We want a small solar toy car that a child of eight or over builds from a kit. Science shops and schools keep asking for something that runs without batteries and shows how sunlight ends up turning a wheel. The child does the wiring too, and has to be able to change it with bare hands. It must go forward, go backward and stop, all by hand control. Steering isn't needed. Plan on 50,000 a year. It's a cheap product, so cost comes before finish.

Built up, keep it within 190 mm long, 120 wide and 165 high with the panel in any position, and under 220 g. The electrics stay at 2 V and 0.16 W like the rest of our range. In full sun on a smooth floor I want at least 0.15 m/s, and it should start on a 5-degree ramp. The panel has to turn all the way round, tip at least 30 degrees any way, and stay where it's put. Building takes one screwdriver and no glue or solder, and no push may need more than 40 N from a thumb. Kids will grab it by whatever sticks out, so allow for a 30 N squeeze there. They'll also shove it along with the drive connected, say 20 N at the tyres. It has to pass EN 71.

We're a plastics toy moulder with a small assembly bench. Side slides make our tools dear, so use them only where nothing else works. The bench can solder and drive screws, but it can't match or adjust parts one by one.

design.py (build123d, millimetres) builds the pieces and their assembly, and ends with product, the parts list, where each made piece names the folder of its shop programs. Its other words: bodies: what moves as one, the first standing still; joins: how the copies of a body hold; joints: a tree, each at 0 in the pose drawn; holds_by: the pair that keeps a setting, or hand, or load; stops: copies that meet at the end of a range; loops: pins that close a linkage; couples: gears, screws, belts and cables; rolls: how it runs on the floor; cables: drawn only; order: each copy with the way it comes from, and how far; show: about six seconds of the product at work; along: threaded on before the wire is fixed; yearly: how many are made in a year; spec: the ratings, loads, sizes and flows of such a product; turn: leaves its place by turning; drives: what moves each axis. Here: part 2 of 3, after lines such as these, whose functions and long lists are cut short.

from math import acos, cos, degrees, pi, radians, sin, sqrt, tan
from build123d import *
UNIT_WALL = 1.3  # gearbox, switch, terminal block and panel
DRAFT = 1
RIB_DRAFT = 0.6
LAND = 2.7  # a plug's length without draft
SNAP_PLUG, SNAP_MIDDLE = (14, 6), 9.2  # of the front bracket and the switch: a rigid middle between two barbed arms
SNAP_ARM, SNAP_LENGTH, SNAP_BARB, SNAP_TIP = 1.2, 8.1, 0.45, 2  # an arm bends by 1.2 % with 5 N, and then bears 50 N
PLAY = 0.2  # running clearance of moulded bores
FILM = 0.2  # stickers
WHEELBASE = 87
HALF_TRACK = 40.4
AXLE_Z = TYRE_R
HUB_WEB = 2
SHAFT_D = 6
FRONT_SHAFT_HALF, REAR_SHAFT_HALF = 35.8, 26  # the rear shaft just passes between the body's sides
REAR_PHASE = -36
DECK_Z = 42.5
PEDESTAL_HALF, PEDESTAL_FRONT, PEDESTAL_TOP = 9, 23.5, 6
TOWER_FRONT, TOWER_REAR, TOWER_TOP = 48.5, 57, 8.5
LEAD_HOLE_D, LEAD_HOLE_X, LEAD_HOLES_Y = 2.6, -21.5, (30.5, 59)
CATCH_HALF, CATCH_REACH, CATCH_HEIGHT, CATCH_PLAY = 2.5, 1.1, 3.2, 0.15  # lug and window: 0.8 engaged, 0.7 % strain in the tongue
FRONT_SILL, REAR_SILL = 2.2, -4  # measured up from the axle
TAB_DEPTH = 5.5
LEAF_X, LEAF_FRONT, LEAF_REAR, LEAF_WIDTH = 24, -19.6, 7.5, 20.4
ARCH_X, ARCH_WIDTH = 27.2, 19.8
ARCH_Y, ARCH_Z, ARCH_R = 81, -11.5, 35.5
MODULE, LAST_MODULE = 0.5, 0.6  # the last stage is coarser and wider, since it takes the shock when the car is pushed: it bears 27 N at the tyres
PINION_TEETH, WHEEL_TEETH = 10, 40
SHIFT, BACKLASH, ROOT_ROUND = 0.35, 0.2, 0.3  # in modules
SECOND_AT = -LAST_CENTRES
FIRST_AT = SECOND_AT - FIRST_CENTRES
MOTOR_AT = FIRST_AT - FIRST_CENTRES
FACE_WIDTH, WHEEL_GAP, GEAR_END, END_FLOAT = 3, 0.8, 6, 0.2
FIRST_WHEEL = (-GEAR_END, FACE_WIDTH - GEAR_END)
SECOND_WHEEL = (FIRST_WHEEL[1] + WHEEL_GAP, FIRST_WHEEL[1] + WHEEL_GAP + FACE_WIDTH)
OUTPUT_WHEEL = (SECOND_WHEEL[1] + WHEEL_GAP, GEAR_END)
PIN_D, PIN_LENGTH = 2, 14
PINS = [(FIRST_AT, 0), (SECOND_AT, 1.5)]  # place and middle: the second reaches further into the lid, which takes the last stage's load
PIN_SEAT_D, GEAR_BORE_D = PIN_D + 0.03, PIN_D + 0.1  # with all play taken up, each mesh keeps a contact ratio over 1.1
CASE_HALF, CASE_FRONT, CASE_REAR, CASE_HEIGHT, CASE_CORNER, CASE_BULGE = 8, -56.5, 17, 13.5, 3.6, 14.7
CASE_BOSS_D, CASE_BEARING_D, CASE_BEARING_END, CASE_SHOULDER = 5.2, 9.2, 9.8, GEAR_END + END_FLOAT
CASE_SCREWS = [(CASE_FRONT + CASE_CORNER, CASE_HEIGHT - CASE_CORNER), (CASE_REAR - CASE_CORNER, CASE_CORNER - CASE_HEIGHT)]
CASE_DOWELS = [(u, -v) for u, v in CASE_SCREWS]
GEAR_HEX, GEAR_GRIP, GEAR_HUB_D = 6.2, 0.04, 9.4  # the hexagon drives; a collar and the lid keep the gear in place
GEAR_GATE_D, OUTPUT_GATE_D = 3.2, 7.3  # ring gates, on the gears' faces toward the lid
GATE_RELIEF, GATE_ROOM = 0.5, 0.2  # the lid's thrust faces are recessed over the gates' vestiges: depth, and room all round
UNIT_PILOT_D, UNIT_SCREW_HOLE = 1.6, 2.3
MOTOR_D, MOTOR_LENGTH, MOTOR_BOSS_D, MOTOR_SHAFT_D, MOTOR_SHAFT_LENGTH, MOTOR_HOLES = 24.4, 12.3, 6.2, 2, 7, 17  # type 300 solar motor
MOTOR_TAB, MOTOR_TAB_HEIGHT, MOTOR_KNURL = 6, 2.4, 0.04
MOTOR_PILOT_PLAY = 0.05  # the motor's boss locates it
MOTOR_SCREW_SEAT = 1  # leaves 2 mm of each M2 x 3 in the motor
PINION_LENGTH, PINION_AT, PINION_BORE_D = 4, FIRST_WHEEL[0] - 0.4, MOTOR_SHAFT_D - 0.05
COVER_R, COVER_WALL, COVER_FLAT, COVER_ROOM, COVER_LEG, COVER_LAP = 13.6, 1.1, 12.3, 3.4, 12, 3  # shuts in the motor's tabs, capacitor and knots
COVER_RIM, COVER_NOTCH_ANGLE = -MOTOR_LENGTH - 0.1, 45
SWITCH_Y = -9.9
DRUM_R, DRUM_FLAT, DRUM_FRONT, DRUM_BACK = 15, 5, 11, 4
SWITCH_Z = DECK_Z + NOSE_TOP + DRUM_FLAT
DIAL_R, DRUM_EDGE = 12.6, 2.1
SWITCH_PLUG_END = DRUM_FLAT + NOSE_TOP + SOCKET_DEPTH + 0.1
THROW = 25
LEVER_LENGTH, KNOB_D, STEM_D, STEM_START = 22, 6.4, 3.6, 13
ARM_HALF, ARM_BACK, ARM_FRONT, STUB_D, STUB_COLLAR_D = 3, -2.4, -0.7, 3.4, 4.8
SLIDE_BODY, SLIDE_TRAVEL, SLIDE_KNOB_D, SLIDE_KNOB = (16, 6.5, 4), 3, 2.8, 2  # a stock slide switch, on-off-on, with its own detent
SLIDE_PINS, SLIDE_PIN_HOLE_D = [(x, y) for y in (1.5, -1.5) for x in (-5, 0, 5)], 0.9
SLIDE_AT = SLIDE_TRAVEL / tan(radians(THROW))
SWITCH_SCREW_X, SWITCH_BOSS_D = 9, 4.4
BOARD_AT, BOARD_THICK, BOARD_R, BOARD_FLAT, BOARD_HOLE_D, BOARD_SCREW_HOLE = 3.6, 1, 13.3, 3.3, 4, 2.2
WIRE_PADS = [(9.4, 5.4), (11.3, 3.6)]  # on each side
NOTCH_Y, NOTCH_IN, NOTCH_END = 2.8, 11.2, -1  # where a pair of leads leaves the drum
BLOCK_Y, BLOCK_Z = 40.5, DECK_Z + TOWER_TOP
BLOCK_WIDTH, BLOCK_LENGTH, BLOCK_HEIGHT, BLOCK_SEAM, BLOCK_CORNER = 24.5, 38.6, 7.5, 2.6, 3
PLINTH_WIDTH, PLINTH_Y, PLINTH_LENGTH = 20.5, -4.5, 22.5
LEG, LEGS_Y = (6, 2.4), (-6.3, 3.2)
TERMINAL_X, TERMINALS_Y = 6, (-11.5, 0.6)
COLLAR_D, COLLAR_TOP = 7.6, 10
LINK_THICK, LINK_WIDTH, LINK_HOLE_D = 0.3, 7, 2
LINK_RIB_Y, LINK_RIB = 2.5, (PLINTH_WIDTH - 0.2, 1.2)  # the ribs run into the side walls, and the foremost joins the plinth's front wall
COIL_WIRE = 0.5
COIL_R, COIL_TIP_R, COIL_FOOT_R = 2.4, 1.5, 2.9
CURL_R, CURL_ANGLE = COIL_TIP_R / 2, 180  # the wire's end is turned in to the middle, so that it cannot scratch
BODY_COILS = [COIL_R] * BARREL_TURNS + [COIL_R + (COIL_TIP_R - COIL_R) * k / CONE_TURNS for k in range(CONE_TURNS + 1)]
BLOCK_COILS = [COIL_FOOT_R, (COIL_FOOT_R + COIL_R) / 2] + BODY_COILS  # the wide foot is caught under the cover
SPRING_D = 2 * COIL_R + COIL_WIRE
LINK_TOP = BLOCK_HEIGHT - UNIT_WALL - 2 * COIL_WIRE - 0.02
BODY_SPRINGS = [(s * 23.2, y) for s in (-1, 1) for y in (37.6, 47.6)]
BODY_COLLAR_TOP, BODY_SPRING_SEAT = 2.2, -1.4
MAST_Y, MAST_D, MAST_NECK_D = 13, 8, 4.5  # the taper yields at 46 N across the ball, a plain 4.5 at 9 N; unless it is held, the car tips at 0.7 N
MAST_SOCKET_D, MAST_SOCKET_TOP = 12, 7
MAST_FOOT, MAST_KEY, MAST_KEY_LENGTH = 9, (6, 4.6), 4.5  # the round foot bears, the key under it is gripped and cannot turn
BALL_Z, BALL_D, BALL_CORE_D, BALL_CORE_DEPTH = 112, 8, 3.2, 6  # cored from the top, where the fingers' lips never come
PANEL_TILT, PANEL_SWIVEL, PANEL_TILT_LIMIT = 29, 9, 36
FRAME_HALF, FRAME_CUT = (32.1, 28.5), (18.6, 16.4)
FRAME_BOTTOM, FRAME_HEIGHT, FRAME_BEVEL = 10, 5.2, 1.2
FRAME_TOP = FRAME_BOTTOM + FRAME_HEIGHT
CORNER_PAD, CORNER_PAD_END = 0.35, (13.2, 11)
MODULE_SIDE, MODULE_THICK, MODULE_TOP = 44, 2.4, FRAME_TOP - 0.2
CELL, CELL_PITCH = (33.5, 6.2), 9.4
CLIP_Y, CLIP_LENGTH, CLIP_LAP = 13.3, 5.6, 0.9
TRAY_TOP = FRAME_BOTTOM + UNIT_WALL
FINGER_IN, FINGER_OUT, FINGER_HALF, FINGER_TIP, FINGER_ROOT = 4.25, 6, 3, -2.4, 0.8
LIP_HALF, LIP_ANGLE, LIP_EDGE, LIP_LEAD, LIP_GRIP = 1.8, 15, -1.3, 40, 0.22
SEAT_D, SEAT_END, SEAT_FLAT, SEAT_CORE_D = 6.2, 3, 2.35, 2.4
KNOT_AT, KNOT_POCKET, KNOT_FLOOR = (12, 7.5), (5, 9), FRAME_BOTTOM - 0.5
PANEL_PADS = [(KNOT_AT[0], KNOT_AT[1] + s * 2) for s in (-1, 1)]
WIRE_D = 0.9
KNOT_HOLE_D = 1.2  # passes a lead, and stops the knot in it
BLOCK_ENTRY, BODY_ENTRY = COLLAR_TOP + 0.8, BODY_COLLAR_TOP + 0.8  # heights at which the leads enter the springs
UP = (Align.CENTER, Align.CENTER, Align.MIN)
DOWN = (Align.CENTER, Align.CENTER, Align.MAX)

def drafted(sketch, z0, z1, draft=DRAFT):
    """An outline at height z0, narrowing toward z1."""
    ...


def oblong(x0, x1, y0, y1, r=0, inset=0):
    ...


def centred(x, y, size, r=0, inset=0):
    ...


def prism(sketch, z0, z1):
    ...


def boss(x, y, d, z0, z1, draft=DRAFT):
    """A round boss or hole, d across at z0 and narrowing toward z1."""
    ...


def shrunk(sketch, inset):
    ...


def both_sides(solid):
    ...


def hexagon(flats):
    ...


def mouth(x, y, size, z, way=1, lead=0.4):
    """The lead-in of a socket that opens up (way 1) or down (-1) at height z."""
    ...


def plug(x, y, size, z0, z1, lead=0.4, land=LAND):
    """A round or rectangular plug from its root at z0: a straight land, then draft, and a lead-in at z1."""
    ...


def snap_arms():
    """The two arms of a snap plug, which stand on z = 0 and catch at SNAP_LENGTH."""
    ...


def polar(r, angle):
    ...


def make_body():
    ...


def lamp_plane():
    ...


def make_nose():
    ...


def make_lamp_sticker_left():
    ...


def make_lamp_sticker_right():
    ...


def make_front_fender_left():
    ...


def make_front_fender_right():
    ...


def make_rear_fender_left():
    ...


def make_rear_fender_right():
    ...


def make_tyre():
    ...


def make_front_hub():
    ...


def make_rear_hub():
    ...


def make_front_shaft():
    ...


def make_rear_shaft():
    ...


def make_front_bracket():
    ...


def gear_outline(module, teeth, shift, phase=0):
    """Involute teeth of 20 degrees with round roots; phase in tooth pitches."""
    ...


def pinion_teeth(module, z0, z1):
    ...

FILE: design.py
def toothed_wheel(module, span, hub_d):
    """A rim on a thin central web."""
    (z0, z1), middle, rim_d = span, sum(span) / 2, module * (WHEEL_TEETH - 9)
    recesses = [boss(0, 0, rim_d, a, b, 0).cut(boss(0, 0, hub_d, z0 - 1, z1 + 1, 0)) for a, b in ((z0 - 0.5, middle - 0.75), (middle + 0.75, z1 + 0.5))]
    return prism(gear_outline(module, WHEEL_TEETH, -SHIFT), z0, z1).cut(*recesses)


FIRST_GEAR_TOP, SECOND_GEAR_BOTTOM = SECOND_WHEEL[1] + 0.4, SECOND_WHEEL[0] - 0.3
FIRST_BOSS_D, SECOND_BOSS_D = 4.6, 3.8


def make_pinion():
    with BuildPart() as pinion:
        add(pinion_teeth(MODULE, 0, PINION_LENGTH))
        add([boss(0, 0, PINION_BORE_D, -1, PINION_LENGTH + 1, 0), mouth(0, 0, PINION_BORE_D, 0, -1, 0.25)], mode=Mode.SUBTRACT)
    return pinion.part


def make_first_gear():
    with BuildPart() as gear:
        add([toothed_wheel(MODULE, FIRST_WHEEL, 6.8), pinion_teeth(MODULE, FIRST_WHEEL[1], FIRST_GEAR_TOP)])
        add(boss(0, 0, GEAR_BORE_D, -8, 8, 0), mode=Mode.SUBTRACT)
    return gear.part


def make_second_gear():
    with BuildPart() as gear:
        add([toothed_wheel(MODULE, SECOND_WHEEL, 7.8), pinion_teeth(LAST_MODULE, SECOND_WHEEL[1], GEAR_END)])
        add(boss(0, 0, SECOND_BOSS_D, SECOND_GEAR_BOTTOM, SECOND_WHEEL[0], 0))
        add(boss(0, 0, GEAR_BORE_D, -8, 8, 0), mode=Mode.SUBTRACT)
    return gear.part


def make_output_gear():
    seat = OUTPUT_WHEEL[0]
    with BuildPart() as gear:
        add(toothed_wheel(LAST_MODULE, OUTPUT_WHEEL, GEAR_HUB_D))
        add([prism(hexagon(GEAR_HEX - GEAR_GRIP), -1, 8), boss(0, 0, 7.2, seat - 0.1, seat + 0.7, 45)], mode=Mode.SUBTRACT)
    return gear.part


def case_outline(inset):
    with BuildSketch() as outline:
        add(oblong(CASE_FRONT, CASE_REAR, -CASE_HEIGHT, CASE_HEIGHT, CASE_CORNER, inset))
        Circle(CASE_BULGE - inset)
    return outline.sketch


def catch_lug(end, sill):
    """A ledge on an end of the case, with its ramp above."""
    out, under = (1 if end > 0 else -1), sill + CATCH_PLAY
    tip, root = end + out * CATCH_REACH, end - out * 0.4
    return Face(Wire.make_polygon([(tip, under), (root, under), (root, under + 3.4), (tip, under + 0.4)][::-out]))


def case_half(way, first_end, second_end):
    """A half shell from the seam at z = 0 toward way, with its two catch lugs, corner bosses, bearing and the bosses that end at the two gears."""
    floor = way * (CASE_HALF - UNIT_WALL)
    inner = floor + way * 0.5
    second_d, relief = (FIRST_BOSS_D, GATE_RELIEF) if way > 0 else (SECOND_BOSS_D + 0.1, 0)
    with BuildPart() as half:
        add(drafted(case_outline(0), 0, way * CASE_HALF))
        add([drafted(catch_lug(end, sill), 0, way * CATCH_HALF) for end, sill in ((CASE_FRONT, FRONT_SILL), (CASE_REAR, REAR_SILL))])
        add(drafted(case_outline(UNIT_WALL), -way * 0.1, floor), mode=Mode.SUBTRACT)
        add([boss(u, v, CASE_BOSS_D + 0.3, inner, 0) for u, v in CASE_SCREWS + CASE_DOWELS])
        add([boss(0, 0, CASE_BEARING_D, inner, way * CASE_SHOULDER, 0), boss(0, 0, CASE_BEARING_D, inner, way * CASE_BEARING_END)])
        add([boss(FIRST_AT, 0, FIRST_BOSS_D, inner, first_end), boss(SECOND_AT, 0, second_d, inner, second_end)])
        add([boss(0, 0, SHAFT_D + PLAY, -12, 12, 0), mouth(0, 0, SHAFT_D + PLAY, way * CASE_SHOULDER + relief, -way, 0.25)], mode=Mode.SUBTRACT)
        if way > 0:
            add(boss(SECOND_AT, 0, FIRST_BOSS_D, inner, CASE_BEARING_END))
            gates = [(FIRST_AT, GEAR_GATE_D, first_end), (SECOND_AT, GEAR_GATE_D, second_end), (0, OUTPUT_GATE_D, CASE_SHOULDER)]
            add([boss(u, 0, d + 2 * GATE_ROOM, end + relief, end - 0.1, -DRAFT) for u, d, end in gates], mode=Mode.SUBTRACT)
        for (u, middle), end in zip(PINS, (first_end, second_end)):
            add([boss(u, 0, PIN_SEAT_D, 0, middle + way * (PIN_LENGTH / 2 + END_FLOAT), 0), mouth(u, 0, PIN_SEAT_D, end + relief, -way, 0.2)], mode=Mode.SUBTRACT)
    return half.part


def make_gear_case():
    cradle = boss(MOTOR_AT, 0, 2 * (COVER_R + COVER_WALL + 0.1), -CASE_HALF + 0.5, -CASE_HALF - COVER_LAP)
    cradle = cradle.cut(boss(MOTOR_AT, 0, 2 * COVER_R + 0.1, -CASE_HALF + 1, -CASE_HALF - COVER_LAP - 1, 0))
    with BuildPart() as case:
        add(case_half(-1, -GEAR_END - END_FLOAT, SECOND_GEAR_BOTTOM - END_FLOAT))
        add(cradle & prism(centred(MOTOR_AT, 0, (40, COVER_LEG)), -15, 0))  # the motor cover's legs are cemented into it
        add([plug(u, v, 2.4, 0, 2.5) for u, v in CASE_DOWELS])
        add([boss(u, v, 2.2, -CASE_HALF - 0.1, -1.4) for u, v in CASE_DOWELS], mode=Mode.SUBTRACT)
        add([boss(u, v, UNIT_PILOT_D + 0.05, 0.1, -CASE_HALF + UNIT_WALL, RIB_DRAFT) for u, v in CASE_SCREWS], mode=Mode.SUBTRACT)
        # The face of a type 300 motor: its boss and two M2 holes
        pilot = MOTOR_BOSS_D + MOTOR_PILOT_PLAY
        add([boss(MOTOR_AT, 0, pilot, -CASE_HALF - 1, -5, 0), mouth(MOTOR_AT, 0, pilot, -CASE_HALF, -1, 0.3)], mode=Mode.SUBTRACT)
        add([boss(MOTOR_AT, s * MOTOR_HOLES / 2, UNIT_SCREW_HOLE, -CASE_HALF - 1, -5, 0) for s in (-1, 1)], mode=Mode.SUBTRACT)
        add([boss(MOTOR_AT, s * MOTOR_HOLES / 2, 4.6, MOTOR_SCREW_SEAT - CASE_HALF, -5, 0) for s in (-1, 1)], mode=Mode.SUBTRACT)
    return case.part


def make_gear_lid():
    with BuildPart() as lid:
        add(case_half(1, FIRST_GEAR_TOP + END_FLOAT, GEAR_END + END_FLOAT))
        add([boss(u, v, UNIT_SCREW_HOLE + 0.1, -0.1, CASE_HALF + 0.1, RIB_DRAFT) for u, v in CASE_SCREWS], mode=Mode.SUBTRACT)
        add([plug(u, v, 2.5, -0.1, CASE_HALF - UNIT_WALL, lead=0) for u, v in CASE_DOWELS], mode=Mode.SUBTRACT)
    return lid.part


def cover_outline(inset):
    with BuildSketch() as outline:
        Circle(COVER_R - inset)
        Rectangle(2 * COVER_R, 2 * (COVER_FLAT + 0.1 - inset), mode=Mode.INTERSECT)
    return outline.sketch


def beside_cover_legs():
    """What is left open above and below the motor."""
    gap = drafted(oblong(-40, 40, COVER_LEG / 2, 40), 1, COVER_RIM, 3)
    return [gap, gap.mirror(Plane.XZ)]


def cover_notch(side):
    """Where a lead leaves the cover, along x of this place."""
    return Pos(0, 0, COVER_RIM) * Rot(0, 0, 90 - side * COVER_NOTCH_ANGLE)


def make_motor_cover():
    """A shallow cap on two legs; z = 0 is the motor's face. Its notches pass a lead and stop the knot in it."""
    floor = COVER_RIM - COVER_ROOM
    notch = prism(oblong(COVER_R - 3, COVER_R + 1, -KNOT_HOLE_D / 2, KNOT_HOLE_D / 2), 0.1, -KNOT_HOLE_D - 0.2)
    with BuildPart() as cover:
        add(drafted(cover_outline(0), 0, floor - COVER_WALL, RIB_DRAFT))
        fillet(cover.faces().sort_by(Axis.Z)[0].edges(), 0.8)
        add([drafted(cover_outline(COVER_WALL), 0.1, floor, RIB_DRAFT), *beside_cover_legs()], mode=Mode.SUBTRACT)
        add([cover_notch(s) * notch for s in (-1, 1)], mode=Mode.SUBTRACT)
    return cover.part


def make_motor():
    with BuildPart() as motor:
        Cylinder(MOTOR_D / 2, MOTOR_LENGTH, align=DOWN)
        fillet(motor.edges().filter_by(GeomType.CIRCLE), 0.6)
        Cylinder(MOTOR_BOSS_D / 2, 1.4, align=UP)
        add([prism(centred(s * MOTOR_TAB, 0, (0.4, 2)), -MOTOR_LENGTH - MOTOR_TAB_HEIGHT, -MOTOR_LENGTH + 1) for s in (-1, 1)])
        add([boss(0, 0, MOTOR_SHAFT_D + 0.04, 2, 1 - MOTOR_LENGTH, 0), *[boss(0, s * MOTOR_HOLES / 2, 2, 1, -3, 0) for s in (-1, 1)]], mode=Mode.SUBTRACT)
    return motor.part


def make_motor_rotor():
    """The motor's shaft, with a straight knurl where the pinion sits."""
    with BuildPart() as rotor:
        add(plug(0, 0, MOTOR_SHAFT_D, 1.05 - MOTOR_LENGTH, MOTOR_SHAFT_LENGTH, 0.2, land=20))
        add([boss(*polar(MOTOR_SHAFT_D / 2 + MOTOR_KNURL - 0.1, a), 0.2, PINION_AT + CASE_HALF + 0.5, PINION_AT + CASE_HALF + PINION_LENGTH - 0.4, 0) for a in range(30, 360, 60)])
    return rotor.part


def make_capacitor():
    """A ceramic disc whose legs reach the motor's two tabs."""
    with BuildPart() as capacitor:
        with Locations((0, -4.5, 0)):
            Cylinder(2.3, 1.8)
        for s in (-1, 1):
            start, end = Vector(s * 1.2, -3.8, 0), Vector(s * (MOTOR_TAB - 0.45), -0.6, 0)
            add(Solid.make_cylinder(0.24, (end - start).length, Plane(start, z_dir=end - start)))
            add(Solid.make_box(0.6, 1.4, 0.6).translate((end.X - 0.3 - s * 0.05, -1.1, -0.3)))
    return capacitor.part


# ---------------------------------------------------------------- Switch
def drum_outline(r, flat):
    with BuildSketch() as outline:
        Circle(r)
        add(oblong(-20, 20, -20, -flat), mode=Mode.SUBTRACT)
    return outline.sketch


def lever_slot():
    """The room that the lever's stem sweeps; its two ends are the stops."""
    ends = [polar(20, 90 + s * THROW) for s in (-1, 1)]
    with BuildSketch() as slot:
        Polygon((0, 0), ends[0], ends[1], align=None)
        for s in (-1, 1):
            Rectangle(STEM_D + 0.04, 20, rotation=s * THROW, align=(Align.CENTER, Align.MIN))
        Circle(11, mode=Mode.SUBTRACT)
    return prism(slot.sketch, -STEM_D / 2 - 0.2, STEM_D / 2 + 0.2)


def lead_notch():
    """Runs in from the back's rim; it passes two leads side by side, and stops their knots."""
    side = Plane.YZ.offset(NOTCH_IN) * oblong(NOTCH_Y - KNOT_HOLE_D / 2, NOTCH_Y + KNOT_HOLE_D / 2, -DRUM_BACK - 2, NOTCH_END, KNOT_HOLE_D / 2 - 0.05)
    return Solid.extrude(side.faces()[0], (DRUM_R + 1 - NOTCH_IN, 0, 0))


def drum_half(way, depth, edge):
    """A half shell from the seam at z = 0 toward way."""
    with BuildPart() as half:
        add(drafted(drum_outline(DRUM_R, DRUM_FLAT), 0, way * depth))
        fillet(half.faces().sort_by(Axis.Z)[-1 if way > 0 else 0].edges().filter_by(GeomType.CIRCLE), edge)
        add([drafted(drum_outline(DRUM_R - UNIT_WALL, DRUM_FLAT - UNIT_WALL), -way * 0.1, way * (depth - UNIT_WALL)), lever_slot()], mode=Mode.SUBTRACT)
    return half.part


def switch_plug_room(inset=UNIT_WALL):
    side = oblong(inset - SNAP_MIDDLE / 2, SNAP_MIDDLE / 2 - inset, inset + 0.6 - SWITCH_PLUG_END, SNAP_LENGTH - SWITCH_PLUG_END + UNIT_WALL - inset)
    return drafted(side, -SNAP_PLUG[1] / 2 - 0.1, SNAP_PLUG[1] / 2 - inset, RIB_DRAFT)


def make_switch_drum():
    floor, board_top = DRUM_FRONT - UNIT_WALL, BOARD_AT + BOARD_THICK
    with BuildPart() as drum:
        add(drum_half(1, DRUM_FRONT, DRUM_EDGE))
        # The plug: a bar under the drum, a middle that is cored from behind, and the two arms
        root = SWITCH_PLUG_END - SNAP_LENGTH
        bar, middle = prism(centred(0, 0, SNAP_PLUG), DRUM_FLAT - 0.5, root), plug(0, 0, (SNAP_MIDDLE, SNAP_PLUG[1]), root, SWITCH_PLUG_END - 0.6, land=LAND + 2)
        foot = bar.fuse(middle, *[arm.translate((0, 0, root)) for arm in snap_arms()]).rotate(Axis.X, 90)
        add(foot.cut(prism(oblong(-20, 20, -DRUM_FLAT - 0.1, 0), -5, 0), switch_plug_room()))
        add(drafted(oblong(-2.4, 2.4, UNIT_WALL - DRUM_FLAT - 0.5, -1), floor + 0.3, board_top))
        for x, d, hole in ((-SWITCH_SCREW_X, SWITCH_BOSS_D, UNIT_PILOT_D), (SWITCH_SCREW_X, SWITCH_BOSS_D, UNIT_PILOT_D), (0, STUB_D + 2.6, STUB_D + PLAY)):
            add(boss(x, 0, d + 0.2, floor + 0.5, board_top))
            add([boss(x, 0, hole + 0.04, board_top - 0.1, floor, RIB_DRAFT), mouth(x, 0, hole, board_top, -1, 0.25)], mode=Mode.SUBTRACT)
        add([drafted(oblong(-0.6, 0.6, BOARD_R - 1.6, DRUM_R - 1.2), floor + 0.3, board_top).rotate(Axis.Z, a) for a in (-35, 35)])
    return drum.part


def make_switch_back():
    floor = UNIT_WALL - DRUM_BACK
    lip = boss(0, 0, 2 * (DRUM_R - UNIT_WALL - 0.1), 0, 1, 0).fuse(boss(0, 0, 2 * (DRUM_R - 1), floor - 0.5, 0, 0))
    lip = lip.cut(boss(0, 0, 2 * (DRUM_R - UNIT_WALL - 1.1), 1.1, -4)) & drafted(oblong(-20, 20, 5.4, 8.4), -4, 2)
    with BuildPart() as back:
        add([drum_half(-1, DRUM_BACK, 1), lip])  # the lip centres the back in the drum
        for s in (-1, 1):
            add(boss(s * SWITCH_SCREW_X, 0, SWITCH_BOSS_D + 0.2, floor - 0.5, BOARD_AT))
            add(boss(s * SWITCH_SCREW_X, 0, UNIT_SCREW_HOLE + 0.05, BOARD_AT + 0.1, -DRUM_BACK - 0.1, RIB_DRAFT), mode=Mode.SUBTRACT)
        add([boss(0, 0, STUB_D + PLAY, -5, 0, 0), mouth(0, 0, STUB_D + PLAY, floor, 1, 0.25)], mode=Mode.SUBTRACT)
        add(both_sides(lead_notch()), mode=Mode.SUBTRACT)
    return back.part


def make_lever():
    """Its arm lies behind the slide switch, whose knob runs in the arm's slot."""
    slot, reach = SLIDE_KNOB_D + PLAY, SLIDE_AT / cos(radians(THROW))
    with BuildPart() as lever:
        with BuildSketch(Plane.XY.offset(ARM_BACK)):
            Circle(ARM_HALF)
            side = [(ARM_HALF, 0), (ARM_HALF, STEM_START - 3), (STEM_D / 2 + 0.3, STEM_START + 0.3)]
            Polygon(*side, *[(-x, y) for x, y in reversed(side)], align=None)
            with Locations((0, (SLIDE_AT + reach) / 2)):
                SlotCenterToCenter(reach - SLIDE_AT + 0.6, slot, rotation=90, mode=Mode.SUBTRACT)
        extrude(amount=ARM_FRONT - ARM_BACK)
        add(boss(0, STEM_START, STEM_D - 0.1, ARM_FRONT, 1.2, 0))
        add(Solid.make_cylinder(STEM_D / 2, LEVER_LENGTH - STEM_START, Plane((0, STEM_START, 0), x_dir=(1, 0, 0), z_dir=(0, 1, 0))))
        add(Solid.make_sphere(KNOB_D / 2).rotate(Axis.X, 90).translate((0, LEVER_LENGTH, 0)))
        add(boss(0, LEVER_LENGTH, 2.6, -KNOB_D, 1.2, 3), mode=Mode.SUBTRACT)  # core-out of the knob
        add([boss(0, 0, STUB_COLLAR_D, ARM_FRONT, end) for end in (UNIT_WALL - DRUM_BACK + 0.1, BOARD_AT - 0.1)])
        add([plug(0, 0, STUB_D, -2, -DRUM_BACK, 0.3), plug(0, 0, STUB_D, BOARD_AT - 0.5, BOARD_AT + BOARD_THICK + 2, 0.3)])
        add([boss(0, 0, 1.4, ARM_FRONT, end, -RIB_DRAFT) for end in (-5, 7)], mode=Mode.SUBTRACT)
    return lever.part


def make_slide_switch():
    """It stands on the board at z = 0."""
    height = SLIDE_BODY[2]
    with BuildPart() as switch:
        Box(*SLIDE_BODY, align=UP)
        with BuildSketch(Plane.XY.offset(height)):
            SlotCenterToCenter(2 * SLIDE_TRAVEL, SLIDE_KNOB_D + 0.1)
        extrude(amount=-height / 2, mode=Mode.SUBTRACT)
        add([boss(x, y, SLIDE_PIN_HOLE_D - 0.2, 0, -BOARD_THICK - 1.2, 0) for x, y in SLIDE_PINS])
    return switch.part


def make_slide_knob():
    with BuildPart() as knob:
        add(plug(0, 0, SLIDE_KNOB_D, SLIDE_BODY[2] / 2 + 0.05, SLIDE_BODY[2] + SLIDE_KNOB, 0.3, land=5))
    return knob.part


def make_contact_board():
    with BuildPart() as board:
        extrude(drum_outline(BOARD_R, BOARD_FLAT), amount=BOARD_THICK)
        add([boss(0, 0, BOARD_HOLE_D, -1, 2, 0), *[boss(s * SWITCH_SCREW_X, 0, BOARD_SCREW_HOLE, -1, 2, 0) for s in (-1, 1)]], mode=Mode.SUBTRACT)
        add([boss(x, SLIDE_AT + y, SLIDE_PIN_HOLE_D, -1, 2, 0) for x, y in SLIDE_PINS], mode=Mode.SUBTRACT)
    return board.part


def make_dial_sticker():
    with BuildPart() as sticker:
        with BuildSketch() as outline:
            add(drum_outline(DIAL_R, DRUM_FLAT - 0.7))
            fillet([v for v in outline.vertices() if v.Y < -1], 1)
        extrude(amount=FILM)
    return sticker.part


# ---------------------------------------------------------------- Terminal block
TERMINALS = [(s * TERMINAL_X, y) for s in (-1, 1) for y in TERMINALS_Y]


def block_outline(inset=0):
    return centred(0, 0, (BLOCK_WIDTH, BLOCK_LENGTH), BLOCK_CORNER, inset)


def make_terminal_cover():
    with BuildPart() as cover:
        add(drafted(block_outline(), BLOCK_SEAM, BLOCK_HEIGHT, 2))
        fillet(cover.faces().sort_by(Axis.Z)[-1].edges(), 1.2)
        add(drafted(block_outline(UNIT_WALL), BLOCK_SEAM - 0.1, BLOCK_HEIGHT - UNIT_WALL, 2), mode=Mode.SUBTRACT)
        add([boss(x, y, COLLAR_D, BLOCK_HEIGHT - 0.5, COLLAR_TOP) for x, y in TERMINALS])
        add([boss(x, y, SPRING_D + 0.2, 0, COLLAR_TOP + 1, 0) for x, y in TERMINALS], mode=Mode.SUBTRACT)
    return cover.part


def make_terminal_base():
    plinth, link_seat = TOWER_TOP - PEDESTAL_TOP, LINK_TOP - LINK_THICK
    with BuildPart() as base:
        add(drafted(block_outline(), BLOCK_SEAM, 0, 2))
        add(drafted(block_outline(UNIT_WALL + 0.1), BLOCK_SEAM, BLOCK_SEAM + 1, 3))
        add(drafted(centred(0, PLINTH_Y, (PLINTH_WIDTH, PLINTH_LENGTH), 1.5), 0.1, -plinth, 2))
        add(drafted(block_outline(UNIT_WALL + 1), BLOCK_SEAM + 1.1, UNIT_WALL), mode=Mode.SUBTRACT)
        add(drafted(centred(0, PLINTH_Y, (PLINTH_WIDTH, PLINTH_LENGTH), 1.5, UNIT_WALL), UNIT_WALL + 0.1, UNIT_WALL - plinth, 2), mode=Mode.SUBTRACT)
        # Two ribs under each link, and the two legs
        add([drafted(centred(0, y + s * LINK_RIB_Y, LINK_RIB), UNIT_WALL - plinth - 0.3, link_seat) for y in TERMINALS_Y for s in (-1, 1)])
        add([plug(0, y, LEG, -plinth, -plinth - TAB_DEPTH) for y in LEGS_Y])
    return base.part


def make_link():
    with BuildPart() as link:
        extrude(centred(0, 0, (2 * TERMINAL_X + LINK_WIDTH, LINK_WIDTH), 1.5), amount=LINK_THICK)
        add([boss(s * TERMINAL_X, 0, LINK_HOLE_D, -1, 1, 0) for s in (-1, 1)], mode=Mode.SUBTRACT)
    return link.part


def coil_stack(radii):
    """A close-wound terminal spring."""
    wire = COIL_WIRE / 2
    centres = [(r, wire + k * COIL_WIRE) for k, r in enumerate(radii)]
    (foot_r, _), (tip_r, tip_z) = centres[0], centres[-1]
    valleys = [(foot_r, 0), *[((a[0] + b[0]) / 2 + 0.1, (a[1] + b[1]) / 2) for a, b in zip(centres, centres[1:])], (tip_r, tip_z + wire)]
    turns = [c for a, c, b in zip(centres, centres[1:], centres[2:]) if abs(a[0] - 2 * c[0] + b[0]) > 1e-6]
    with BuildPart() as spring:
        with BuildSketch(Plane.XZ):
            with BuildLine():
                for (r, z), below, above in zip(centres, valleys, valleys[1:]):
                    ThreePointArc(below, (r + wire, z), above)
                Polyline(valleys[0], *[(r - 0.2, z) for r, z in (centres[0], *turns, centres[-1])], valleys[-1])
            make_face()
        revolve(axis=Axis.Z)
        curl = Face(Wire.make_circle(wire - 0.03, Plane.XZ)).translate((CURL_R - 0.03, 0, 0))
        add(Solid.revolve(curl, CURL_ANGLE, Axis.Z).translate((tip_r - CURL_R, 0, tip_z)))
    return spring.part


def make_block_spring():
    return coil_stack(BLOCK_COILS)


def make_body_spring():
    return coil_stack(BODY_COILS)


# ---------------------------------------------------------------- Mast and panel
MAST_HEIGHT = BALL_Z - DECK_Z - MAST_SOCKET_TOP


def ball_core(length=BALL_CORE_DEPTH):
    floor = MAST_HEIGHT + BALL_D / 2 - BALL_CORE_DEPTH
    return boss(0, 0, BALL_CORE_D, floor, floor + length, -DRAFT)


def make_mast():
    r, neck_r, neck = MAST_D / 2, MAST_NECK_D / 2, MAST_HEIGHT - sqrt(BALL_D ** 2 - MAST_NECK_D ** 2) / 2
    foot_r = r - (MAST_FOOT - 0.3 - LAND) * tan(radians(RIB_DRAFT))
    with BuildPart() as mast:
        with BuildSketch(Plane.XZ):
            with BuildLine():
                Polyline((0, MAST_HEIGHT + BALL_D / 2), (0, -MAST_FOOT), (r - 0.1, -MAST_FOOT), (foot_r, 0.3 - MAST_FOOT),
                         (r, -LAND), (r, 0), (r + 0.5, 0), (r + 0.5, 0.6))
                TangentArc((r, 2), (r + 0.5, 0.6), tangent=(0, -1))
                Polyline((r, 2), (neck_r, neck - 2), (neck_r, neck))  # straight where the fingers come at full tilt
                ThreePointArc((neck_r, neck), (BALL_D / 2, MAST_HEIGHT), (0, MAST_HEIGHT + BALL_D / 2))
            make_face()
        revolve(axis=Axis.Z)
        add(plug(0, 0, MAST_KEY, -MAST_FOOT, -MAST_FOOT - MAST_KEY_LENGTH))
        add(ball_core(), mode=Mode.SUBTRACT)
    return mast.part

def frame_outline(inset=0):
    (a, b), (c, d) = FRAME_HALF, FRAME_CUT
    with BuildSketch() as outline:
        Polygon((a, -d), (a, d), (c, b), (-c, b), (-a, d), (-a, -d), (-c, -b), (c, -b), align=None)
    return shrunk(outline.sketch, inset)


def make_panel_frame():
    window, (pad_x, pad_y) = MODULE_SIDE + 0.4, CORNER_PAD_END
    edge = window / 2
    pad_zone = prism(Face(Wire.make_polygon([(edge + 1, edge + 1), (pad_x - 4.5, edge + 1), (pad_x, FRAME_HALF[1] - 1), (pad_x, 40), (40, 40), (40, pad_y),
                                             (FRAME_HALF[0] - 1, pad_y), (edge + 3, pad_y - 2.6), (edge + 3, edge + 1)][::-1])), 0, FRAME_TOP + 4)
    pad = drafted(frame_outline(-CORNER_PAD), FRAME_BOTTOM, FRAME_TOP + CORNER_PAD, 3)
    pad = pad.chamfer(FRAME_BEVEL, None, pad.faces().sort_by(Axis.Z)[-1].edges()) & pad_zone
    clips = [(s, t * CLIP_Y) for s in (-1, 1) for t in (-1, 1)]
    with BuildPart() as frame:
        add(drafted(frame_outline(), FRAME_BOTTOM, FRAME_TOP, 3))
        chamfer(frame.faces().sort_by(Axis.Z)[-1].edges(), FRAME_BEVEL)
        add([*both_sides(pad), *both_sides(pad.mirror(Plane.XZ))])
        add(drafted(frame_outline(UNIT_WALL), FRAME_BOTTOM - 0.1, FRAME_TOP - UNIT_WALL, 3), mode=Mode.SUBTRACT)
        # The wall round the module, its raised rim and the four retaining tabs
        add(drafted(centred(0, 0, (window, window), inset=-UNIT_WALL), FRAME_TOP - 0.5, TRAY_TOP) & prism(frame_outline(FRAME_BEVEL), 0, FRAME_TOP + 4))
        add(drafted(centred(0, 0, (window, window), inset=-1.7), FRAME_TOP - 0.3, FRAME_TOP + 0.7, 15) & prism(frame_outline(0.9), 0, FRAME_TOP + 4))
        add(drafted(centred(0, 0, (window + 0.2, window + 0.2)), FRAME_BOTTOM, FRAME_TOP + 1, RIB_DRAFT), mode=Mode.SUBTRACT)
        add([prism(centred(s * (edge + 1), y, (3, CLIP_LENGTH + 2.2)), FRAME_TOP + 0.05, FRAME_TOP + 4) for s, y in clips], mode=Mode.SUBTRACT)
        for s, y in clips:
            tab = oblong(s * (MODULE_SIDE / 2 - CLIP_LAP), s * (edge + 1.3), y - CLIP_LENGTH / 2, y + CLIP_LENGTH / 2, 0.5)
            add(drafted(tab, MODULE_TOP, MODULE_TOP + 1.2, 12))
    return frame.part


def four_ways(solid):
    return [solid.rotate(Axis.Z, a) for a in range(0, 360, 90)]


def finger_window(end=FINGER_TIP - 1):
    """The opening in the tray above a finger's lip, through which the mould forms that lip without an undercut."""
    outer, inner = FINGER_HALF + 0.25, FINGER_HALF + 0.25 - FINGER_IN + SEAT_FLAT
    return drafted(Face(Wire.make_polygon([(SEAT_FLAT, -inner), (FINGER_IN, -outer), (FINGER_IN, outer), (SEAT_FLAT, inner)])), MODULE_TOP - MODULE_THICK + 0.1, end, RIB_DRAFT)


def cup_finger():
    """A finger as moulded: its lip lies LIP_GRIP inside the ball, and is chamfered toward the mouth."""
    lip_r = lambda z: BALL_D / 2 / cos(radians(LIP_ANGLE)) + z * tan(radians(LIP_ANGLE)) - LIP_GRIP
    inside = lambda z: (FINGER_IN - (MODULE_TOP - MODULE_THICK + 0.1 - z) * tan(radians(RIB_DRAFT)), z)
    mouth_r, lip_top, root = lip_r(LIP_EDGE) + (LIP_EDGE - FINGER_TIP + 0.1) * tan(radians(LIP_LEAD)), 2.6, (FINGER_OUT, FRAME_BOTTOM - FINGER_ROOT)
    with BuildSketch(Plane.XZ.offset(-FINGER_HALF - 1)) as side:
        with BuildLine():
            Polyline((FINGER_OUT + FINGER_ROOT, FRAME_BOTTOM), inside(FRAME_BOTTOM), inside(FINGER_TIP), (FINGER_OUT - 0.4, FINGER_TIP), root)
            RadiusArc(root, (FINGER_OUT + FINGER_ROOT, FRAME_BOTTOM), FINGER_ROOT + 0.1)
        make_face()
    stem = Solid.extrude(side.sketch.faces()[0], (0, -2 * FINGER_HALF - 2, 0)) & drafted(oblong(0, 10, -FINGER_HALF, FINGER_HALF), FRAME_BOTTOM + 1, FINGER_TIP - 1, RIB_DRAFT)
    ball_side = boss(0, 0, 2 * lip_r(lip_top + 0.1), lip_top + 0.1, FINGER_TIP - 0.1, LIP_ANGLE).rotate(Axis.Z, 90)
    lip = prism(oblong(SEAT_FLAT, FINGER_IN + 0.5, -LIP_HALF, LIP_HALF), FINGER_TIP, lip_top).cut(ball_side)
    return stem.fuse(lip).cut(boss(0, 0, 2 * mouth_r, FINGER_TIP - 0.1, LIP_EDGE + 0.5, LIP_LEAD).rotate(Axis.Z, 90))


def make_panel_tray():
    seat = MODULE_TOP - MODULE_THICK
    with BuildPart() as tray:
        add(prism(frame_outline(UNIT_WALL + 0.15), FRAME_BOTTOM, TRAY_TOP))
        add([prism(centred(0, y, (MODULE_SIDE - 3, 1.1)), TRAY_TOP - 0.5, seat) for y in (-CLIP_Y - 5, CLIP_Y + 5)])
        # The ball's seat hangs from a stiff square in the middle, between the four windows
        add([prism(centred(0, 0, (2 * FINGER_OUT, 2 * FINGER_OUT), 1, -FINGER_ROOT), TRAY_TOP - 0.5, seat), boss(0, 0, SEAT_D, FRAME_BOTTOM, SEAT_END)])
        add([Solid.make_sphere(BALL_D / 2), boss(0, 0, SEAT_CORE_D, seat + 0.1, SEAT_END, RIB_DRAFT), *four_ways(finger_window())], mode=Mode.SUBTRACT)
        add(four_ways(cup_finger()))
        # The leads are knotted in a pocket under their pads
        add(prism(centred(*KNOT_AT, KNOT_POCKET, 1, -UNIT_WALL), KNOT_FLOOR - UNIT_WALL, FRAME_BOTTOM + 0.5))
        add(prism(centred(*KNOT_AT, KNOT_POCKET, 1), KNOT_FLOOR, TRAY_TOP + 0.1), mode=Mode.SUBTRACT)
        add([boss(x, y, KNOT_HOLE_D, 0, TRAY_TOP, 0) for x, y in PANEL_PADS], mode=Mode.SUBTRACT)
    return tray.part


def make_solar_module():
    with BuildPart() as module:
        Box(MODULE_SIDE, MODULE_SIDE, MODULE_THICK, align=DOWN)
        with GridLocations(0, CELL_PITCH, 1, 4):
            Box(*CELL, 0.12, align=UP)
        add([boss(x, y, 2.6, -MODULE_THICK + 0.1, -MODULE_THICK - 0.3, 0) for x, y in PANEL_PADS])
    return module.part


# ---------------------------------------------------------------- Standard parts
def pan_screw(d, length, head_d, head_height, point):
    with BuildPart() as screw:
        with BuildSketch(Plane.XZ):
            Polygon((0, -length), (0.1 * d if point > 1 else d / 2 - point, -length), (d / 2, point - length), (d / 2, 0), (head_d / 2, 0),
                    (head_d / 2, 0.55 * head_height), (head_d / 3, head_height), (0, head_height), align=None)
        revolve(axis=Axis.Z)
        add([prism(centred(0, 0, size), head_height * 0.45, 5) for size in ((d, 0.5), (0.5, d))], mode=Mode.SUBTRACT)
    return screw.part


def make_wheel_screw():
    return pan_screw(2.3, 8, 4.4, 1.9, 1.84)


def make_unit_screw():
    return pan_screw(2, 13, 3.8, 1.66, 1.6)


def make_motor_screw():
    return pan_screw(2, 3, 4, 1.6, 0.24)


def make_gear_pin():
    with BuildPart() as pin:
        Cylinder(PIN_D / 2, PIN_LENGTH, align=UP)
        chamfer(pin.edges().filter_by(GeomType.CIRCLE), 0.2)
    return pin.part


# ---------------------------------------------------------------- Places
DECK = Location((0, 0, DECK_Z))
FRONT_AXLE = Location(Plane((0, 0, AXLE_Z), x_dir=(0, 1, 0), z_dir=(1, 0, 0)))
GEARBOX = Location((0, WHEELBASE, 0)) * FRONT_AXLE
REAR_AXLE = GEARBOX * Rot(0, 0, REAR_PHASE)
MOTOR = GEARBOX * Pos(MOTOR_AT, 0, -CASE_HALF)
SWITCH = Location((0, SWITCH_Y, SWITCH_Z), (90, 0, 0))
BOARD = SWITCH * Pos(0, 0, BOARD_AT + BOARD_THICK) * Rot(0, 180, 0)
SLIDE = BOARD * Pos(0, SLIDE_AT, BOARD_THICK)
BLOCK = Location((0, BLOCK_Y, BLOCK_Z))
PANEL = Location((0, MAST_Y, BALL_Z), (PANEL_TILT, 0, PANEL_SWIVEL))
FLIPS = (Rot(0, 180, 0), Rot(0, 0, 0))  # right side, left side
WHEELS = [axle * flip * Pos(0, 0, HALF_TRACK) for axle in (FRONT_AXLE, REAR_AXLE) for flip in FLIPS]
WHEEL_SCREWS = [axle * flip * Pos(0, 0, half + HUB_WEB) for axle, half in ((FRONT_AXLE, FRONT_SHAFT_HALF), (REAR_AXLE, REAR_SHAFT_HALF)) for flip in FLIPS]

if __name__ == "__main__":
    tyre, front_hub, rear_hub, wheel_screw = make_tyre(), make_front_hub(), make_rear_hub(), make_wheel_screw()
    unit_screw, motor_screw, gear_pin = make_unit_screw(), make_motor_screw(), make_gear_pin()
    link, block_spring, body_spring = make_link(), make_block_spring(), make_body_spring()
    assembly = Compound(children=[
        DECK * make_body(),  # Body-1
        DECK * make_nose(),  # Nose-1
        DECK * Location(lamp_plane()) * make_lamp_sticker_left(),  # Lamp sticker left-1
        DECK * Location(lamp_plane()) * make_lamp_sticker_right(),  # Lamp sticker right-1
        DECK * Pos(LEAF_X, 0, 0) * make_front_fender_left(),  # Front fender left-1
        DECK * Pos(-LEAF_X, 0, 0) * make_front_fender_right(),  # Front fender right-1
        DECK * Pos(ARCH_X, ARCH_Y, 0) * make_rear_fender_left(),  # Rear fender left-1
        DECK * Pos(-ARCH_X, ARCH_Y, 0) * make_rear_fender_right(),  # Rear fender right-1
        *[DECK * Pos(x, y, BODY_SPRING_SEAT) * body_spring for x, y in BODY_SPRINGS],  # Body spring
        Location((0, 0, AXLE_Z)) * make_front_bracket(),  # Front bracket-1
        FRONT_AXLE * make_front_shaft(),  # Front shaft-1
        *[place * front_hub for place in WHEELS[:2]],  # Front hub
        *[place * rear_hub for place in WHEELS[2:]],  # Rear hub
        *[place * tyre for place in WHEELS],  # Tyre
        *[place * wheel_screw for place in WHEEL_SCREWS],  # Wheel screw
        GEARBOX * make_gear_case(),  # Gear case-1
        GEARBOX * make_gear_lid(),  # Gear lid-1
        *[GEARBOX * Pos(u, v, CASE_HALF) * unit_screw for u, v in CASE_SCREWS],  # Unit screw
        MOTOR * make_motor(),  # Motor-1
        MOTOR * make_motor_rotor(),  # Motor rotor-1
        *[MOTOR * Pos(0, s * MOTOR_HOLES / 2, MOTOR_SCREW_SEAT) * motor_screw for s in (-1, 1)],  # Motor screw
        MOTOR * Pos(0, 0, -MOTOR_LENGTH - 1) * make_capacitor(),  # Capacitor-1
        MOTOR * make_motor_cover(),  # Motor cover-1
        GEARBOX * Pos(MOTOR_AT, 0, PINION_AT) * make_pinion(),  # Pinion-1
        *[GEARBOX * Pos(u, 0, middle - PIN_LENGTH / 2) * gear_pin for u, middle in PINS],  # Gear pin
        GEARBOX * Pos(FIRST_AT, 0, 0) * make_first_gear(),  # First gear-1
        GEARBOX * Pos(SECOND_AT, 0, 0) * make_second_gear(),  # Second gear-1
        REAR_AXLE * make_output_gear(),  # Output gear-1
        REAR_AXLE * make_rear_shaft(),  # Rear shaft-1
        SWITCH * make_switch_drum(),  # Switch drum-1
        SWITCH * make_switch_back(),  # Switch back-1
        SWITCH * make_lever(),  # Lever-1
        BOARD * make_contact_board(),  # Contact board-1
        SLIDE * make_slide_switch(),  # Slide switch-1
        SLIDE * make_slide_knob(),  # Slide knob-1
        *[SWITCH * Pos(s * SWITCH_SCREW_X, 0, -DRUM_BACK) * Rot(180, 0, 0) * unit_screw for s in (-1, 1)],  # Unit screw
        SWITCH * Pos(0, 0, DRUM_FRONT) * make_dial_sticker(),  # Dial sticker-1
        BLOCK * make_terminal_cover(),  # Terminal cover-1
        BLOCK * make_terminal_base(),  # Terminal base-1
        *[BLOCK * Pos(0, y, LINK_TOP - LINK_THICK) * link for y in TERMINALS_Y],  # Link
        *[BLOCK * Pos(x, y, LINK_TOP) * block_spring for x, y in TERMINALS],  # Block spring
        DECK * Pos(0, MAST_Y, MAST_SOCKET_TOP) * make_mast(),  # Mast-1
        PANEL * make_panel_frame(),  # Panel frame-1
        PANEL * make_panel_tray(),  # Panel tray-1
        PANEL * Pos(0, 0, MODULE_TOP) * make_solar_module(),  # Solar module-1
    ])

BLUE, ORANGE, GREEN = "#0b86de translucent plastic", "#f27416 translucent plastic", "#4cb92e translucent plastic"
YELLOW, WHITE = "#f3d311 plastic", "#eeeae0 plastic"


def made(name, material, finish, **more):
    return {name: {"folder": name.lower().replace(" ", "_"), "material": material, "finish": finish, **more}}


def copies(name, *numbers):
    return [f"{name}-{k}" for k in numbers]


def put(*names, way=None, travel=20):
    return {"put": list(names), **({"from": way, "travel": travel} if way else {})}


def point(place, x=0, y=0, z=0):
    return [round(v, 3) for v in (place * Pos(x, y, z)).position]


def way_of(place, x, y, z):
    return [round(b - a, 5) for a, b in zip(place.position, (place * Pos(x, y, z)).position)]


def lead(finish, *points, on_panel=0):
    """A wire through points, the first on_panel of which move with the panel."""
    ways = [(Vector(b) - Vector(p)).normalized() + (Vector(p) - Vector(a)).normalized() for a, p, b in zip(points, points[1:], points[2:])]
    ways = [Vector(points[1]) - Vector(points[0]), *ways, Vector(points[-1]) - Vector(points[-2])]
    through = [["panel" if k < on_panel else "frame", list(p), [round(v, 3) for v in way.normalized()]] for k, (p, way) in enumerate(zip(points, ways))]
    return {"d": WIRE_D, "finish": finish, "through": through}


def on_spring(place, x, y, z, angle):
    """Where a wire's bare end enters between two coils."""
    u, v = polar(COIL_R, angle)
    return point(place, x + u, y + v, z)


def to_board(side, pad):
    """In through a notch of the switch's back, to a hole of the contact board."""
    (x, y), notch = WIRE_PADS[pad], side * (NOTCH_IN + 0.65 + pad * (WIRE_D + 0.15))
    return [*[point(SWITCH, notch, NOTCH_Y, z) for z in (-DRUM_BACK - 2, -DRUM_BACK, -DRUM_BACK + 1.6)],
            *[point(SWITCH, side * x, y, z) for z in (BOARD_AT - 0.6, BOARD_AT)]]


def panel_lead(finish, pad, side, terminal):
    """From the module's pad through the tray, in a loop that lets the panel swivel, and down behind the mast."""
    (x, y), (u, v) = pad, polar(MAST_D / 2 + WIRE_D, 45 - 40 * side)
    under = [point(PANEL, x, y, z) for z in (MODULE_TOP - MODULE_THICK - 0.3, KNOT_FLOOR - UNIT_WALL - 0.8)]
    loop = [(17 + side, MAST_Y + 16 - side, BALL_Z - 1), (13 + side, MAST_Y + 13 - side, BALL_Z - 11)]
    foot = BLOCK_Z + BLOCK_ENTRY
    round_block = [(6.6, 21.5, foot + 0.6), (10.6, 28, foot), (10.4, 34, foot)] if terminal[1] > 0 else []
    down_mast = [(u + 0.6, MAST_Y + v + 0.6, BALL_Z - 21), (u, MAST_Y + v, BALL_Z - 30), (u, MAST_Y + v, foot + 9), (u + 0.9, MAST_Y + v + 2.6, foot + 2.4)]
    return lead(finish, *under, *loop, *down_mast, *round_block, on_spring(BLOCK, *terminal, BLOCK_ENTRY, -60 if round_block else -100), on_panel=2)


def motor_lead(finish, side, k):
    """From a motor tab out through its notch in the cover, up through its hole in the deck, and over to the nearest spring."""
    level, hole = -KNOT_HOLE_D / 2 - 0.1, LEAD_HOLES_Y[k]
    tab = [point(MOTOR, side * (MOTOR_TAB + 0.2), y, COVER_RIM + level) for y in (1, 4)]
    notch = [point(MOTOR * cover_notch(side), r, 0, level) for r in (COVER_R - 2.6, COVER_R + 0.3)]
    return lead(finish, *tab, *notch, (LEAD_HOLE_X, hole, DECK_Z - 1.6), (LEAD_HOLE_X, hole, DECK_Z + 0.4),
                (LEAD_HOLE_X - 0.6, hole - side * 2.8, DECK_Z + 3.8), on_spring(DECK, *BODY_SPRINGS[k], BODY_ENTRY + 1, side * 80))


RED, BLACK = "#d4261e plastic", "black plastic"
LEFT, RIGHT, FRONT, REAR, ABOVE, BELOW = [1, 0, 0], [-1, 0, 0], [0, -1, 0], [0, 1, 0], [0, 0, 1], [0, 0, -1]
SLIDE_SWITCH = "slide switch DPDT on-off-on with detent, 0.5 A 50 V, 3.5 N, 16 x 6.5, travel 3 + 3, round knob"
HUBS = copies("Front hub", 1, 2) + copies("Rear hub", 1, 2)

product = {
    "name": "Solar buggy kit",
    "yearly": 50000,
    "pieces": {
        **made("Body", "ABS", BLUE),
        **made("Nose", "ABS", BLUE),
        **made("Front fender left", "ABS", BLUE),
        **made("Front fender right", "ABS", BLUE),
        **made("Rear fender left", "ABS", BLUE),
        **made("Rear fender right", "ABS", BLUE),
        **made("Front bracket", "ABS", BLUE),
        **made("Lamp sticker left", "PET", "#f8dc3c plastic"),
        **made("Lamp sticker right", "PET", "#f8dc3c plastic"),
        **made("Dial sticker", "PET", "#1c2c44 plastic"),
        **made("Tyre", "TPE", "#2f3636 rubber"),
        **made("Front hub", "ABS", YELLOW),
        **made("Rear hub", "ABS", YELLOW),
        **made("Front shaft", "acetal (POM)", WHITE),
        **made("Rear shaft", "acetal (POM)", WHITE),
        **made("Gear case", "ABS", "#d8dde2 plastic"),
        **made("Gear lid", "ABS", "#d8dde2 plastic"),
        **made("Motor cover", "ABS", "#d8dde2 plastic"),
        **made("Pinion", "PA6", WHITE),  # nylon and acetal take turns along the train
        **made("First gear", "acetal (POM)", WHITE),
        **made("Second gear", "PA6", WHITE),
        **made("Output gear", "acetal (POM)", WHITE),
        **made("Switch drum", "ABS", ORANGE),
        **made("Switch back", "ABS", ORANGE),
        **made("Lever", "PC", ORANGE),
        **made("Contact board", "FR4", "green"),
        **made("Terminal cover", "ABS", ORANGE),
        **made("Terminal base", "ABS", ORANGE),
        **made("Link", "brass C260", "brass"),
        **made("Block spring", "spring steel", "nickel"),
        **made("Body spring", "spring steel", "nickel"),
        **made("Mast", "PC", ORANGE),
        **made("Panel frame", "ABS", GREEN),
        **made("Panel tray", "ABS", GREEN, flexible=True),  # only the four fingers of its cup are springy
        "Solar module": {"bought": "solar module 2 V 80 mA, four cells in epoxy, 44 x 44", "finish": "#33363f plastic", "material": "epoxy", "grams": 7},
        "Motor": {"bought": "DC solar motor type 300, 2 V 0.16 W, 4400 rpm, knurled shaft", "finish": "zinc steel", "grams": 20,
                  "threads": [{"male": False, "d": 2, "pitch": 0.4, "from": [0, s * MOTOR_HOLES / 2, 0], "to": [0, s * MOTOR_HOLES / 2, -3]} for s in (-1, 1)]},
        "Motor rotor": {"bought": "DC solar motor type 300, 2 V 0.16 W, 4400 rpm, knurled shaft", "finish": "steel", "grams": 0.45},
        "Capacitor": {"bought": "ceramic disc capacitor 100 nF 50 V", "finish": "#c98a3a plastic", "grams": 0.2},
        "Wheel screw": {"bought": "TAPPING 2.3x8"},
        "Unit screw": {"bought": "TAPPING 2x13"},
        "Motor screw": {"bought": "ISO7045 M2x3"},  # ordered with a nylon locking patch, which is not drawn
        "Gear pin": {"bought": "ISO2338 2x14"},
        "Slide switch": {"bought": SLIDE_SWITCH, "finish": "zinc steel", "grams": 1.1},
        "Slide knob": {"bought": SLIDE_SWITCH, "finish": "black plastic", "grams": 0.1},
    },
    "bodies": {
        "frame": ["Body-1"],
        "front axle": ["Front shaft-1", *copies("Front hub", 1, 2), *copies("Tyre", 1, 2), *copies("Wheel screw", 1, 2)],
        "rear axle": ["Rear shaft-1", "Output gear-1", *copies("Rear hub", 1, 2), *copies("Tyre", 3, 4), *copies("Wheel screw", 3, 4)],
        "second gear": ["Second gear-1"],
        "first gear": ["First gear-1"],
        "rotor": ["Motor rotor-1", "Pinion-1"],
        "lever": ["Lever-1"],
        "slider": ["Slide knob-1"],
        "panel": ["Panel tray-1", "Panel frame-1", "Solar module-1"],
    },
    "joins": [
        # What plugs into the body is gripped by the crush ribs of its sockets; the front bracket and the switch also have barbs
        *[[name, "Body-1", "press"] for name in ("Nose-1", "Front fender left-1", "Front fender right-1", "Rear fender left-1", "Rear fender right-1",
                                                 "Terminal base-1", "Mast-1", *copies("Body spring", 1, 2, 3, 4))],
        ["Front bracket-1", "Body-1", "snap"], ["Switch drum-1", "Body-1", "snap"],
        ["Lamp sticker left-1", "Nose-1", "glue"], ["Lamp sticker right-1", "Nose-1", "glue"], ["Dial sticker-1", "Switch drum-1", "glue"],
        *[[f"Tyre-{k + 1}", hub, "press"] for k, hub in enumerate(HUBS)],  # stretched over the hub's band
        ["Pinion-1", "Motor rotor-1", "press"], ["Output gear-1", "Rear shaft-1", "press"],
        ["Capacitor-1", "Motor-1", "solder"], ["Slide switch-1", "Contact board-1", "solder"],
        *[[f"Block spring-{k + 1}", f"Link-{k % 2 + 1}", "solder"] for k in range(4)],
        ["Terminal cover-1", "Terminal base-1", "glue"], ["Panel frame-1", "Panel tray-1", "glue"], ["Motor cover-1", "Gear case-1", "glue"],  # solvent cement
        ["Gear case-1", "Body-1", "snap"], ["Gear lid-1", "Body-1", "snap"],  # a catch at each end: each carries half of both lugs
    ],
    "joints": [
        {"name": "rear axle", "type": "hinge", "on": "frame", "moves": "rear axle", "at": point(GEARBOX), "axis": [1, 0, 0]},
        {"name": "front axle", "type": "hinge", "on": "frame", "moves": "front axle", "at": point(FRONT_AXLE), "axis": [1, 0, 0]},
        *[{"name": name, "type": "hinge", "on": "frame", "moves": name, "at": point(GEARBOX, u), "axis": [1, 0, 0]}
          for name, u in (("second gear", SECOND_AT), ("first gear", FIRST_AT), ("rotor", MOTOR_AT))],
        {"name": "switch", "type": "hinge", "on": "frame", "moves": "lever", "at": point(SWITCH), "axis": [0, 1, 0], "range": [-THROW, THROW],
         "holds_by": ["Slide knob-1", "Slide switch-1"]},
        {"name": "slider", "type": "slide", "on": "frame", "moves": "slider", "at": point(SLIDE), "axis": [1, 0, 0], "range": [-SLIDE_TRAVEL, SLIDE_TRAVEL],
         "holds_by": ["Slide knob-1", "Slide switch-1"]},
        {"name": "panel", "type": "ball", "on": "frame", "moves": "panel", "at": point(PANEL), "axis": [0, 0, 1],
         "range": {"tilt": [-20, 20], "lean": [PANEL_TILT - PANEL_TILT_LIMIT, PANEL_TILT + PANEL_TILT_LIMIT], "turn": [-180, 180]},
         "holds_by": ["Panel tray-1", "Mast-1"]},
    ],
    "stops": [{"joint": "switch", "at": s * THROW, "between": ["Lever-1", "Switch drum-1"]} for s in (-1, 1)],
    "couples": [
        {"follows": "second gear", "drive": "rear axle", "ratio": -WHEEL_TEETH / PINION_TEETH, "between": ["Second gear-1", "Output gear-1"]},
        {"follows": "first gear", "drive": "second gear", "ratio": -WHEEL_TEETH / PINION_TEETH, "between": ["First gear-1", "Second gear-1"]},
        {"follows": "rotor", "drive": "first gear", "ratio": -WHEEL_TEETH / PINION_TEETH, "between": ["Pinion-1", "First gear-1"]},
    ],
    "loops": [{"between": ["lever", "slider"], "type": "slot", "at": point(SWITCH, 0, SLIDE_AT, (ARM_BACK + ARM_FRONT) / 2), "axis": [0, 1, 0], "along": [0, 0, 1]}],
    # In full sun the module gives 80 mA, of which 20 turn the motor: 60 mA x 4.3 mN m/A x 64 x 0.6 = 10 mN m at stall, and 60 rpm = 0.17 m/s running.
    # Rolling and the bearings take 2 mN m, which leaves 0.29 N: full speed in half a second, or a slope of 8 degrees.
    "drives": [{"joint": "rear axle", "by": ["Motor-1", "Motor rotor-1"], "rated": 0.005, "peak": 0.01, "speed": 360, "brake": False}],
    "rolls": {"along": [0, -1, 0], "wheels": [["front axle", "Tyre-1", "Tyre-2"], ["rear axle", "Tyre-3", "Tyre-4"]], "driven_by": "rear axle"},
    # Plus: module > Block spring-3 > Link-1 > Block spring-1 > J1.1. Minus: module > Block spring-4 > Link-2 > Block spring-2 > J1.2.
    # The slide switch joins J1 to J2, straight or crossed: J2.1 > Body spring-1 > motor > Body spring-2 > J2.2. Body springs 3 and 4 are spare.
    # The switch is the motor's only driver: forward, reverse, and in the middle the stop, which opens both poles. There is no sensor, brake or encoder.
    # Even shorted, the module gives under 0.1 A, so there is no fuse.
    # All leads are knotted inside the panel, the switch and the motor's cover, and the knots are not drawn
    "cables": [
        panel_lead(RED, PANEL_PADS[1], -0.5, TERMINALS[2]), panel_lead(BLACK, PANEL_PADS[0], 0.5, TERMINALS[3]),
        lead(RED, on_spring(BLOCK, *TERMINALS[0], BLOCK_ENTRY, -40), (0.6, 23.5, 61.6), (7, 17, 60.2), (11, 5, 56.6), *to_board(1, 0)),
        lead(BLACK, on_spring(BLOCK, *TERMINALS[1], BLOCK_ENTRY, -45), (0, 34, 60.4), (1.4, 24.6, 59.8), (6.6, 15, 58.6), (12.2, 4, 55), *to_board(1, 1)),
        lead(RED, on_spring(DECK, *BODY_SPRINGS[0], BODY_ENTRY, -55), (-19, 28, 44), (-17.6, 16, 43.4), (-15.4, 7, 48.4), (-12.2, 1.6, 53.4), *to_board(-1, 0)),
        lead(BLACK, on_spring(DECK, *BODY_SPRINGS[1], BODY_ENTRY, -40), (-17.6, 40, 44.2), (-16.6, 30, 43.5), (-15.6, 17, 43.7), (-14.4, 8, 46),
             (-13.6, 1, 51.6), *to_board(-1, 1)),
        motor_lead(RED, -1, 0), motor_lead(BLACK, 1, 1),
    ],
